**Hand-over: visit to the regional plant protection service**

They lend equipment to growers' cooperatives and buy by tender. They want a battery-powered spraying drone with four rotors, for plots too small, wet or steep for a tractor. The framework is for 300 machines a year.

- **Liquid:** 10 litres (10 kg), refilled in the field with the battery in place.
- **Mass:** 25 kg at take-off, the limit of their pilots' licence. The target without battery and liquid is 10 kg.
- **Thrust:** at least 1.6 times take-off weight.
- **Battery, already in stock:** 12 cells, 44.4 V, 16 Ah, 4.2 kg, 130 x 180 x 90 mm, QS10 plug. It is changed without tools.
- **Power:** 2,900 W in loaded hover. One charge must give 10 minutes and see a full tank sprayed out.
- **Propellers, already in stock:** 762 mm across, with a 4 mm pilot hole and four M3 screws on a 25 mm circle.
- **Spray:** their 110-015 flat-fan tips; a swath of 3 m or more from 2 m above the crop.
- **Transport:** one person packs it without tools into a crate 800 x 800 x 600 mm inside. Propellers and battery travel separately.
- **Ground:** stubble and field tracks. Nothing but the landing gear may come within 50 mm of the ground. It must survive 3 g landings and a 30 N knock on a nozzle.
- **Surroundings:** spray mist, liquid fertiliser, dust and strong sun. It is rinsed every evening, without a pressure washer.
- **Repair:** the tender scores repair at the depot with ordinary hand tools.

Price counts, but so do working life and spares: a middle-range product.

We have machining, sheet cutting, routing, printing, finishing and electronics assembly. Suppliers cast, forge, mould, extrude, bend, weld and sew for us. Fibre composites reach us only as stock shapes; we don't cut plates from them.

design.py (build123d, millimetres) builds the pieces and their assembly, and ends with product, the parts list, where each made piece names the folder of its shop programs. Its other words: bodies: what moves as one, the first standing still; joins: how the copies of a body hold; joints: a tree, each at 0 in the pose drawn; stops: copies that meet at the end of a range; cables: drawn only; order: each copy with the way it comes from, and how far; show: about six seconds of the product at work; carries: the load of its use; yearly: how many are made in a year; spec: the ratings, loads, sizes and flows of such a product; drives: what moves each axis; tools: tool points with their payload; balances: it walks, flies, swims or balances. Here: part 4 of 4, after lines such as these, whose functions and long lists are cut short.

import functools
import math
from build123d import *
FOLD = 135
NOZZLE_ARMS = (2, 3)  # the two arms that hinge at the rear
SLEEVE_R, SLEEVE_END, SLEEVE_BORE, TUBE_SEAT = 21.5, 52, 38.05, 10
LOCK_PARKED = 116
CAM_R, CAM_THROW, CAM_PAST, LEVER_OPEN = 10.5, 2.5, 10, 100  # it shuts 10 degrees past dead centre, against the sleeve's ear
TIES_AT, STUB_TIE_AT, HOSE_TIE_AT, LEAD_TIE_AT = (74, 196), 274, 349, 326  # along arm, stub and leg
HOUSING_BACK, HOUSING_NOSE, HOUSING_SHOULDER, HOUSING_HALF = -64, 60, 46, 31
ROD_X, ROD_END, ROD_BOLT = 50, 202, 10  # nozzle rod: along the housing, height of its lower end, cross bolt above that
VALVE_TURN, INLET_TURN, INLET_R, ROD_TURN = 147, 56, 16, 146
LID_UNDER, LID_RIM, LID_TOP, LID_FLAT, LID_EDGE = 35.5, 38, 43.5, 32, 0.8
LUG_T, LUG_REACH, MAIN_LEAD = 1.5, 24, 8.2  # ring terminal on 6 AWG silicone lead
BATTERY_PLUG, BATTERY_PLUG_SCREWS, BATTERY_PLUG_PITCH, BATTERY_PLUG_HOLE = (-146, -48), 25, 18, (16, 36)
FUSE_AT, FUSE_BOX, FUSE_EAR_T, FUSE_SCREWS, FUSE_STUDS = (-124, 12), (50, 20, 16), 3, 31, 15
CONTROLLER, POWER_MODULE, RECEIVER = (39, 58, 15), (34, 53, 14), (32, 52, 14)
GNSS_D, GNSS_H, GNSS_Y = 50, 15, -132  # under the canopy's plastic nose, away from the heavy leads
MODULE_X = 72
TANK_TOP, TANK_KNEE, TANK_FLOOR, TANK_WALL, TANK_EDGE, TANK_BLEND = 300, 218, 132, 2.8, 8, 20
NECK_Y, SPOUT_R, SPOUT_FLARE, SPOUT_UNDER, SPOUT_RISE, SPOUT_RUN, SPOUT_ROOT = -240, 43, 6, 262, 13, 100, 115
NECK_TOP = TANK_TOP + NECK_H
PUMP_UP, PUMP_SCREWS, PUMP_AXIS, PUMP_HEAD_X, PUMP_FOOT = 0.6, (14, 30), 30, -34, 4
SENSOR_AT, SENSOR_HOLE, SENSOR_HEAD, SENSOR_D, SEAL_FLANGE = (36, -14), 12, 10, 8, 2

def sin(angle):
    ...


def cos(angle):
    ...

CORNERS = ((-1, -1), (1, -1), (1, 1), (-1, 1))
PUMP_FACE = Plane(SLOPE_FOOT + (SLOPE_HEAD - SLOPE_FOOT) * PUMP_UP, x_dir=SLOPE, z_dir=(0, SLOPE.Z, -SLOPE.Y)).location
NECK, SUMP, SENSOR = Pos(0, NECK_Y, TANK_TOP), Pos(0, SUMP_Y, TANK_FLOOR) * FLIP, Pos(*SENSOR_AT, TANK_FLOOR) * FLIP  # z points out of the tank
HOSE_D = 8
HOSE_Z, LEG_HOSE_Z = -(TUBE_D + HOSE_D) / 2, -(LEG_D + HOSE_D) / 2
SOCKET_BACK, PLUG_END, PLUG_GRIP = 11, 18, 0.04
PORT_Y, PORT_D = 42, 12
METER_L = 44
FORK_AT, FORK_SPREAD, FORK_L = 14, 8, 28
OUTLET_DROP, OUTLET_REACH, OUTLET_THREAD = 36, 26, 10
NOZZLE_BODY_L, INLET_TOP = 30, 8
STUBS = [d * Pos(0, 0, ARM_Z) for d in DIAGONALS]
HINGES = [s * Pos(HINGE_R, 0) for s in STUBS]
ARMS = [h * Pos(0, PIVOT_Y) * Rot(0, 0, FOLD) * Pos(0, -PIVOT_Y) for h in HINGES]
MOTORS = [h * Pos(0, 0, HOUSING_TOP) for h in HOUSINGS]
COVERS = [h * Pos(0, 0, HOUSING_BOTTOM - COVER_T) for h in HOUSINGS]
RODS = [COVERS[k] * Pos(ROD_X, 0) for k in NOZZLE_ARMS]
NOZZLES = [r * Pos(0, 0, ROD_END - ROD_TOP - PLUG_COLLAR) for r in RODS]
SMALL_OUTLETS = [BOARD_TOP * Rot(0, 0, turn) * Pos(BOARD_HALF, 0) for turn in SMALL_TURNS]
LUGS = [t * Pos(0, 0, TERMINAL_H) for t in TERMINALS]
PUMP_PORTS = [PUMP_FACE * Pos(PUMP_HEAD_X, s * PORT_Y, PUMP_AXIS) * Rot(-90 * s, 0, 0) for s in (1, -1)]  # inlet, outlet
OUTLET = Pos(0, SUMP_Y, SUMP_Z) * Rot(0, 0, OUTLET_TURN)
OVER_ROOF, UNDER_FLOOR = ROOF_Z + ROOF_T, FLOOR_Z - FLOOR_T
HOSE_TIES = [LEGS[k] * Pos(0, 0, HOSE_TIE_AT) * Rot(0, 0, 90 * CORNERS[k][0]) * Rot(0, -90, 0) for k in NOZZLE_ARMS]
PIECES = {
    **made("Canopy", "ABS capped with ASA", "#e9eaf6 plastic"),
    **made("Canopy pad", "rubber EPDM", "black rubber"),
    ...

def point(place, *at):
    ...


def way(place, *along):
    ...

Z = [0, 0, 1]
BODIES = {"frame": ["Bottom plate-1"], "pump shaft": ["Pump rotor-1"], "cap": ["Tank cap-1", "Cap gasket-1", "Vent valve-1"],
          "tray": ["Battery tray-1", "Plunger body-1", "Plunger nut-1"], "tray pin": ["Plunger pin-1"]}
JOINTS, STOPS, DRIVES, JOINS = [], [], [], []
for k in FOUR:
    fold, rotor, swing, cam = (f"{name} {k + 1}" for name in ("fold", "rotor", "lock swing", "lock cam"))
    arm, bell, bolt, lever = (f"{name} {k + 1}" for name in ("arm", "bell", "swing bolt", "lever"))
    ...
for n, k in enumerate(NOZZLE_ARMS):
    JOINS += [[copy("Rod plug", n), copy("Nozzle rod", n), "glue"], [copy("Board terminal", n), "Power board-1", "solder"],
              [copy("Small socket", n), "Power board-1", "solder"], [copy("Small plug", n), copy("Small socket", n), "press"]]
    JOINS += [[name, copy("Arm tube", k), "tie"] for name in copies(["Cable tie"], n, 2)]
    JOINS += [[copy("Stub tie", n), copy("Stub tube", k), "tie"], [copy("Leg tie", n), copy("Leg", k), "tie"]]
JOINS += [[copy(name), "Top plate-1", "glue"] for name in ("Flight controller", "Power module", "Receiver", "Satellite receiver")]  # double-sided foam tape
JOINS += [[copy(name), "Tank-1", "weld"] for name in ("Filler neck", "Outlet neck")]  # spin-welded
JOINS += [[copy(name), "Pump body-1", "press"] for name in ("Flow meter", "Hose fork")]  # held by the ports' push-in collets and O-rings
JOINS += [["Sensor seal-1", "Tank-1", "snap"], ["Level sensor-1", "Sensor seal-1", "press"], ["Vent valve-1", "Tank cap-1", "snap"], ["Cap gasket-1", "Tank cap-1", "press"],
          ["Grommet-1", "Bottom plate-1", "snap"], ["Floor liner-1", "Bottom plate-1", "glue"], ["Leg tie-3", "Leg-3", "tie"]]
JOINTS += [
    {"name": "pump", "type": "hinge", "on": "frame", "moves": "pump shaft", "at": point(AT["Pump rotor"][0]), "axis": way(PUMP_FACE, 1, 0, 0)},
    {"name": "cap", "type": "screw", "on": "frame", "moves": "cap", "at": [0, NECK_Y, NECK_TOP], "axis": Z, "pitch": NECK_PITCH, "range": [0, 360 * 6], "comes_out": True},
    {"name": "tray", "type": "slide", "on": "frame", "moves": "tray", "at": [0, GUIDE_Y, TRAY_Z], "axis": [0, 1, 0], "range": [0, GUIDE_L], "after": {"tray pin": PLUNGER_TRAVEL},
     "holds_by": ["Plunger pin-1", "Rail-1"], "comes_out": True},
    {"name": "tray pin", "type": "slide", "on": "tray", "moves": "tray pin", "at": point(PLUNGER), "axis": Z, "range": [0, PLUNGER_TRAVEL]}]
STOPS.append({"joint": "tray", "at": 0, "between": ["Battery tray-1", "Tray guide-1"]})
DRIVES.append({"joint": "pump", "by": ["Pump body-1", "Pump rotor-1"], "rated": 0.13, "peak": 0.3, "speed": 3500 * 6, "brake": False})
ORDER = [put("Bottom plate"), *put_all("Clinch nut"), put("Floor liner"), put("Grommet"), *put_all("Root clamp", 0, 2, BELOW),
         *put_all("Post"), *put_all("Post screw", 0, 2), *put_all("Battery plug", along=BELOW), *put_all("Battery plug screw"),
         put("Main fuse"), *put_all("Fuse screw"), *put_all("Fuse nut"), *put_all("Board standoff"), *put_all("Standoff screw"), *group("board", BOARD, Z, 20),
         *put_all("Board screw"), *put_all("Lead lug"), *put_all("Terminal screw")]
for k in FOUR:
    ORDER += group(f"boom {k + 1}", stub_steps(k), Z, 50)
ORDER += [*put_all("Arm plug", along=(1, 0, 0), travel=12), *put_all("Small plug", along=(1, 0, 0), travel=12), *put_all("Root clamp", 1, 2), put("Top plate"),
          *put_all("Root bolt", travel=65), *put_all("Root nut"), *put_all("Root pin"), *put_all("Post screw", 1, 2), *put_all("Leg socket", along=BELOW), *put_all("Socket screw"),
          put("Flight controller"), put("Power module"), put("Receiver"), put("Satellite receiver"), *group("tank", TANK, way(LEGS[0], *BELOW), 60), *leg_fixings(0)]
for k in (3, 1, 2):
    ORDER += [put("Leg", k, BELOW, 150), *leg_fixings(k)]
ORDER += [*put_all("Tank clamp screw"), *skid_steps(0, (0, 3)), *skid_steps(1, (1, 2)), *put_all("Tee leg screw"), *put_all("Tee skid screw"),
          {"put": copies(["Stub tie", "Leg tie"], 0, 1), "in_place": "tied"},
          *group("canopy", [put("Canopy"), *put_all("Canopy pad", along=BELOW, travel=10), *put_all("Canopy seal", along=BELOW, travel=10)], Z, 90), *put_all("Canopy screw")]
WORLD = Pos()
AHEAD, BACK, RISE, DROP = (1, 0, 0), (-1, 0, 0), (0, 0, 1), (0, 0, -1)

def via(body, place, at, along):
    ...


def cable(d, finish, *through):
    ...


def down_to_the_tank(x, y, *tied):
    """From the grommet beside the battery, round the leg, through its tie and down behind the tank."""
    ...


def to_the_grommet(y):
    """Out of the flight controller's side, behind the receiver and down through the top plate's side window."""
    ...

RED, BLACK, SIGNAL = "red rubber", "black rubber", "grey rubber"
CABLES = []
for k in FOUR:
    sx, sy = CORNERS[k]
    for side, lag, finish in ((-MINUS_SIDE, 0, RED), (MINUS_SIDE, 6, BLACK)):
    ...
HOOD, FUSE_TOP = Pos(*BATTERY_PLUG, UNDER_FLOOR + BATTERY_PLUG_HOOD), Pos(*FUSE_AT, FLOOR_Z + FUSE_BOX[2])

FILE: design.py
CABLES += [
    cable(MAIN_LEAD, RED, *[via("frame", HOOD, (0, BATTERY_PLUG_PITCH / 2, z), RISE) for z in (0, 5)], via("frame", HOOD, (3.5, 34.5, 31), (0.14, 1, 0)),
          via("frame", FUSE_TOP, (-FUSE_STUDS, 0, 0), DROP)),
    cable(MAIN_LEAD, RED, via("frame", FUSE_TOP, (FUSE_STUDS, 0, MAIN_LEAD / 2), AHEAD), via("frame", LUGS[0], (-LUG_REACH, 0, LUG_T), AHEAD)),
    cable(MAIN_LEAD, BLACK, via("frame", HOOD, (0, -BATTERY_PLUG_PITCH / 2, 0), RISE), via("frame", HOOD, (17, 11, 26), (0.65, 0.76, 0)), via("frame", LUGS[1], (-LUG_REACH, 0, LUG_T), AHEAD)),
    cable(4, BLACK, via("frame", SMALL_OUTLETS[1], (PLUG_END, 0, 2.6), AHEAD), via("frame", WORLD, (-18, -101, 462), (-1, 0, 0.7)), via("frame", WORLD, (-40, -86, 486), (-0.5, 0.7, 0.6)),
          via("frame", WORLD, (-MODULE_X, -POWER_MODULE[1] / 2, OVER_ROOF + 7), (0, 1, 0))),
    cable(3, BLACK, via("frame", WORLD, (-MODULE_X + POWER_MODULE[0] / 2, 0, OVER_ROOF + 7), AHEAD), via("frame", WORLD, (-CONTROLLER[0] / 2, 0, OVER_ROOF + 7), AHEAD)),
    cable(2.5, SIGNAL, via("frame", WORLD, (CONTROLLER[0] / 2, 0, OVER_ROOF + 7), AHEAD), via("frame", WORLD, (MODULE_X - RECEIVER[0] / 2, 0, OVER_ROOF + 7), AHEAD)),
    cable(3, BLACK, via("frame", WORLD, (0, GNSS_Y + GNSS_D / 2, OVER_ROOF + 7), (0, 1, 0)), via("frame", WORLD, (0, -CONTROLLER[1] / 2, OVER_ROOF + 7), (0, 1, 0))),
    cable(4, BLACK, via("frame", SMALL_OUTLETS[0], (PLUG_END, 0, 2.6), AHEAD), via("frame", WORLD, (124, 28, 460), (0.6, 1, 0)), *down_to_the_tank(0, -3.5, -1, LEG_HOSE_Z - 1.8),
          via("frame", PUMP_FACE, (80, 40, PUMP_AXIS + 6), (-0.5, -1, 0)), via("frame", PUMP_FACE, (42, 8, PUMP_AXIS), BACK)),
    cable(2.5, SIGNAL, *to_the_grommet(26), *down_to_the_tank(0, 4, -2.4, LEG_HOSE_Z + 1.3),
          via("frame", PUMP_FACE, (84, 36, PUMP_AXIS + 14), (-0.5, -1, 0)), via("frame", PUMP_FACE, (42, 0, PUMP_AXIS + 8), BACK)),
    cable(2.5, SIGNAL, *to_the_grommet(22), *down_to_the_tank(3.5, 1, -0.4, LEG_HOSE_Z + 2.7),
          via("frame", PUMP_FACE, (30, 76, PUMP_AXIS), (-1, -0.4, 0)), via("frame", PUMP_FACE, (PUMP_HEAD_X + 15, PORT_Y + 17, PUMP_AXIS), BACK)),
    cable(4, BLACK, *to_the_grommet(17), *down_to_the_tank(-3.2, 1, 2, LEG_HOSE_Z + 0.6), via("frame", WORLD, (120, 140, 186), (-0.1, -0.7, -1)),
          via("frame", WORLD, (92, 20, 106), (-0.6, -1, -0.35)), via("frame", WORLD, (58, -10, 96), (-1, -0.2, 0)), via("frame", SENSOR, (0, 0, SENSOR_HEAD), DROP)),
    cable(12, BLACK, via("frame", OUTLET, (OUTLET_REACH - 8, 0, 4 - OUTLET_DROP), AHEAD), via("frame", OUTLET, (OUTLET_REACH + 4, 0, 4 - OUTLET_DROP), AHEAD),
          via("frame", WORLD, (88, 70, 67), (1, 0, 0)), via("frame", WORLD, (130, 92, 103), (0, 0.6, 1)), via("frame", PUMP_PORTS[0], (0, 0, METER_L + 2), DROP),
          via("frame", PUMP_PORTS[0], (0, 0, METER_L - 10), DROP))]

for n, k in enumerate(NOZZLE_ARMS):
    side, arm = CORNERS[k][0], f"arm {k + 1}"
    inlet = (INLET_R * cos(INLET_TURN), INLET_R * sin(INLET_TURN))
    branch = FORK_SPREAD * side
    CABLES.append(cable(
        HOSE_D, BLACK, via("frame", PUMP_PORTS[1], (FORK_L - 10, branch, FORK_AT), AHEAD), via("frame", PUMP_PORTS[1], (FORK_L + 30, branch, FORK_AT), AHEAD),
        *([via("frame", WORLD, (0, 214, 244), (1, 0.1, 0.1)), via("frame", WORLD, (130, 204, 250), (1, -0.3, 0))] if side > 0 else []),
        via("frame", HOSE_TIES[n], (-52, 0, LEG_HOSE_Z - 7), (1, 0, 0.1)), via("frame", HOSE_TIES[n], (0, 0, LEG_HOSE_Z), AHEAD),
        via("frame", HOSE_TIES[n], (40, 0, LEG_HOSE_Z - 9), (1, 0, -0.35)), via("frame", STUBS[k], (STUB_TIE_AT, 0, HOSE_Z), AHEAD), via("frame", HINGES[k], (-SLEEVE_END, -1, -25.6), (1, -0.1, -0.1)),
        via("frame", HINGES[k], (-4, -10, -29), AHEAD), via(arm, ARMS[k], (4, -10, -29), AHEAD), via(arm, ARMS[k], (SLEEVE_END, -1.5, -25.6), (1, 0.12, 0.1)),
        *[via(arm, ARMS[k], (x, 0, HOSE_Z), AHEAD) for x in TIES_AT],
        *[via(arm, COVERS[k], (x, y, -6), AHEAD) for x, y in ((HOUSING_BACK - 4, 6), (ROD_X - 26, 15))],
        via(arm, RODS[n], (*inlet, -64), DROP), via(arm, NOZZLES[n], (*inlet, INLET_TOP - 12), DROP)))


# The liquid's way: filler -> tank -> strainer -> 12 mm hose -> flow meter -> pump -> fork -> two 8 mm hoses -> nozzles.
FLOWS = [{"of": "water", "bar": 0, "in": [0, NECK_Y, NECK_TOP - 2], "out": point(OUTLET, OUTLET_REACH - 2, 0, 4 - OUTLET_DROP), "bore": 1.5},
         {"of": "water", "bar": 3.5, "in": point(PUMP_PORTS[0], 0, 0, METER_L - 2), "out": point(PUMP_PORTS[1], FORK_L - 2, FORK_SPREAD, FORK_AT), "bore": 4}]
FLOWS += [{"of": "water", "bar": 3.5, "in": point(nozzle * Rot(0, 0, INLET_TURN), INLET_R, 0, INLET_TOP - 2), "out": point(nozzle, 0, 0, -NOZZLE_BODY_L - 23), "bore": 1}
          for nozzle in NOZZLES]
# A knock on a nozzle, a hand that folds an arm, and one rotor's full thrust, which in flight acts on the open, locked arm
# The tank is vented: it sees only its own 190 mm of liquid, in a landing of 3 g.
LOADS = [{"on": "Motor lid-1", "newtons": 112, "way": Z, "at": point(MOTORS[0], 0, 0, LID_TOP)},
         {"on": "Nozzle rod-1", "newtons": 30, "way": way(NOZZLES[0], 1, 0, 0), "at": point(NOZZLES[0])}, {"joint": "fold 1", "newtons": 100},
         {"in": "Tank-1", "bar": 0.06}, {"in": "Tank cap-1", "bar": 0.06}]


def each(joint, value, numbers=(1, 2, 3, 4)):
    return {f"{joint} {n}": value for n in numbers}


def spin(turns):
    """Diagonal rotors turn the same way."""
    return {**each("rotor", 360 * turns, (1, 3)), **each("rotor", -360 * turns, (2, 4))}


product = {
    "name": "Folding four-rotor crop sprayer, 10 litres",
    "yearly": 300,
    "pieces": PIECES,
    "bodies": BODIES,
    "joins": JOINS,
    "joints": JOINTS,
    "stops": STOPS,
    "drives": DRIVES,
    "balances": True,
    "tools": [{"on": "Tank-1", "at": [0, 0, TANK_KNEE], "payload_kg": 10}],
    "carries": [{"on": ["Tank-1"], "newtons": 100}, {"on": ["Battery tray-1"], "newtons": 42}],
    "cables": CABLES,
    "order": ORDER,
    "show": [
        {"move": each("fold", -FOLD), "seconds": 1.8},
        {"move": each("lock swing", LOCK_PARKED), "seconds": 0.6},
        {"move": each("lock cam", LEVER_OPEN), "seconds": 0.6},
        {"move": spin(2), "seconds": 1},
        {"move": {**spin(10), "pump": 2880}, "seconds": 2.5, "steady": True}],
    "spec": {"grams": 10000, "volts": 44.4, "watts": 2900, "flows": FLOWS, "loads": LOADS},
}
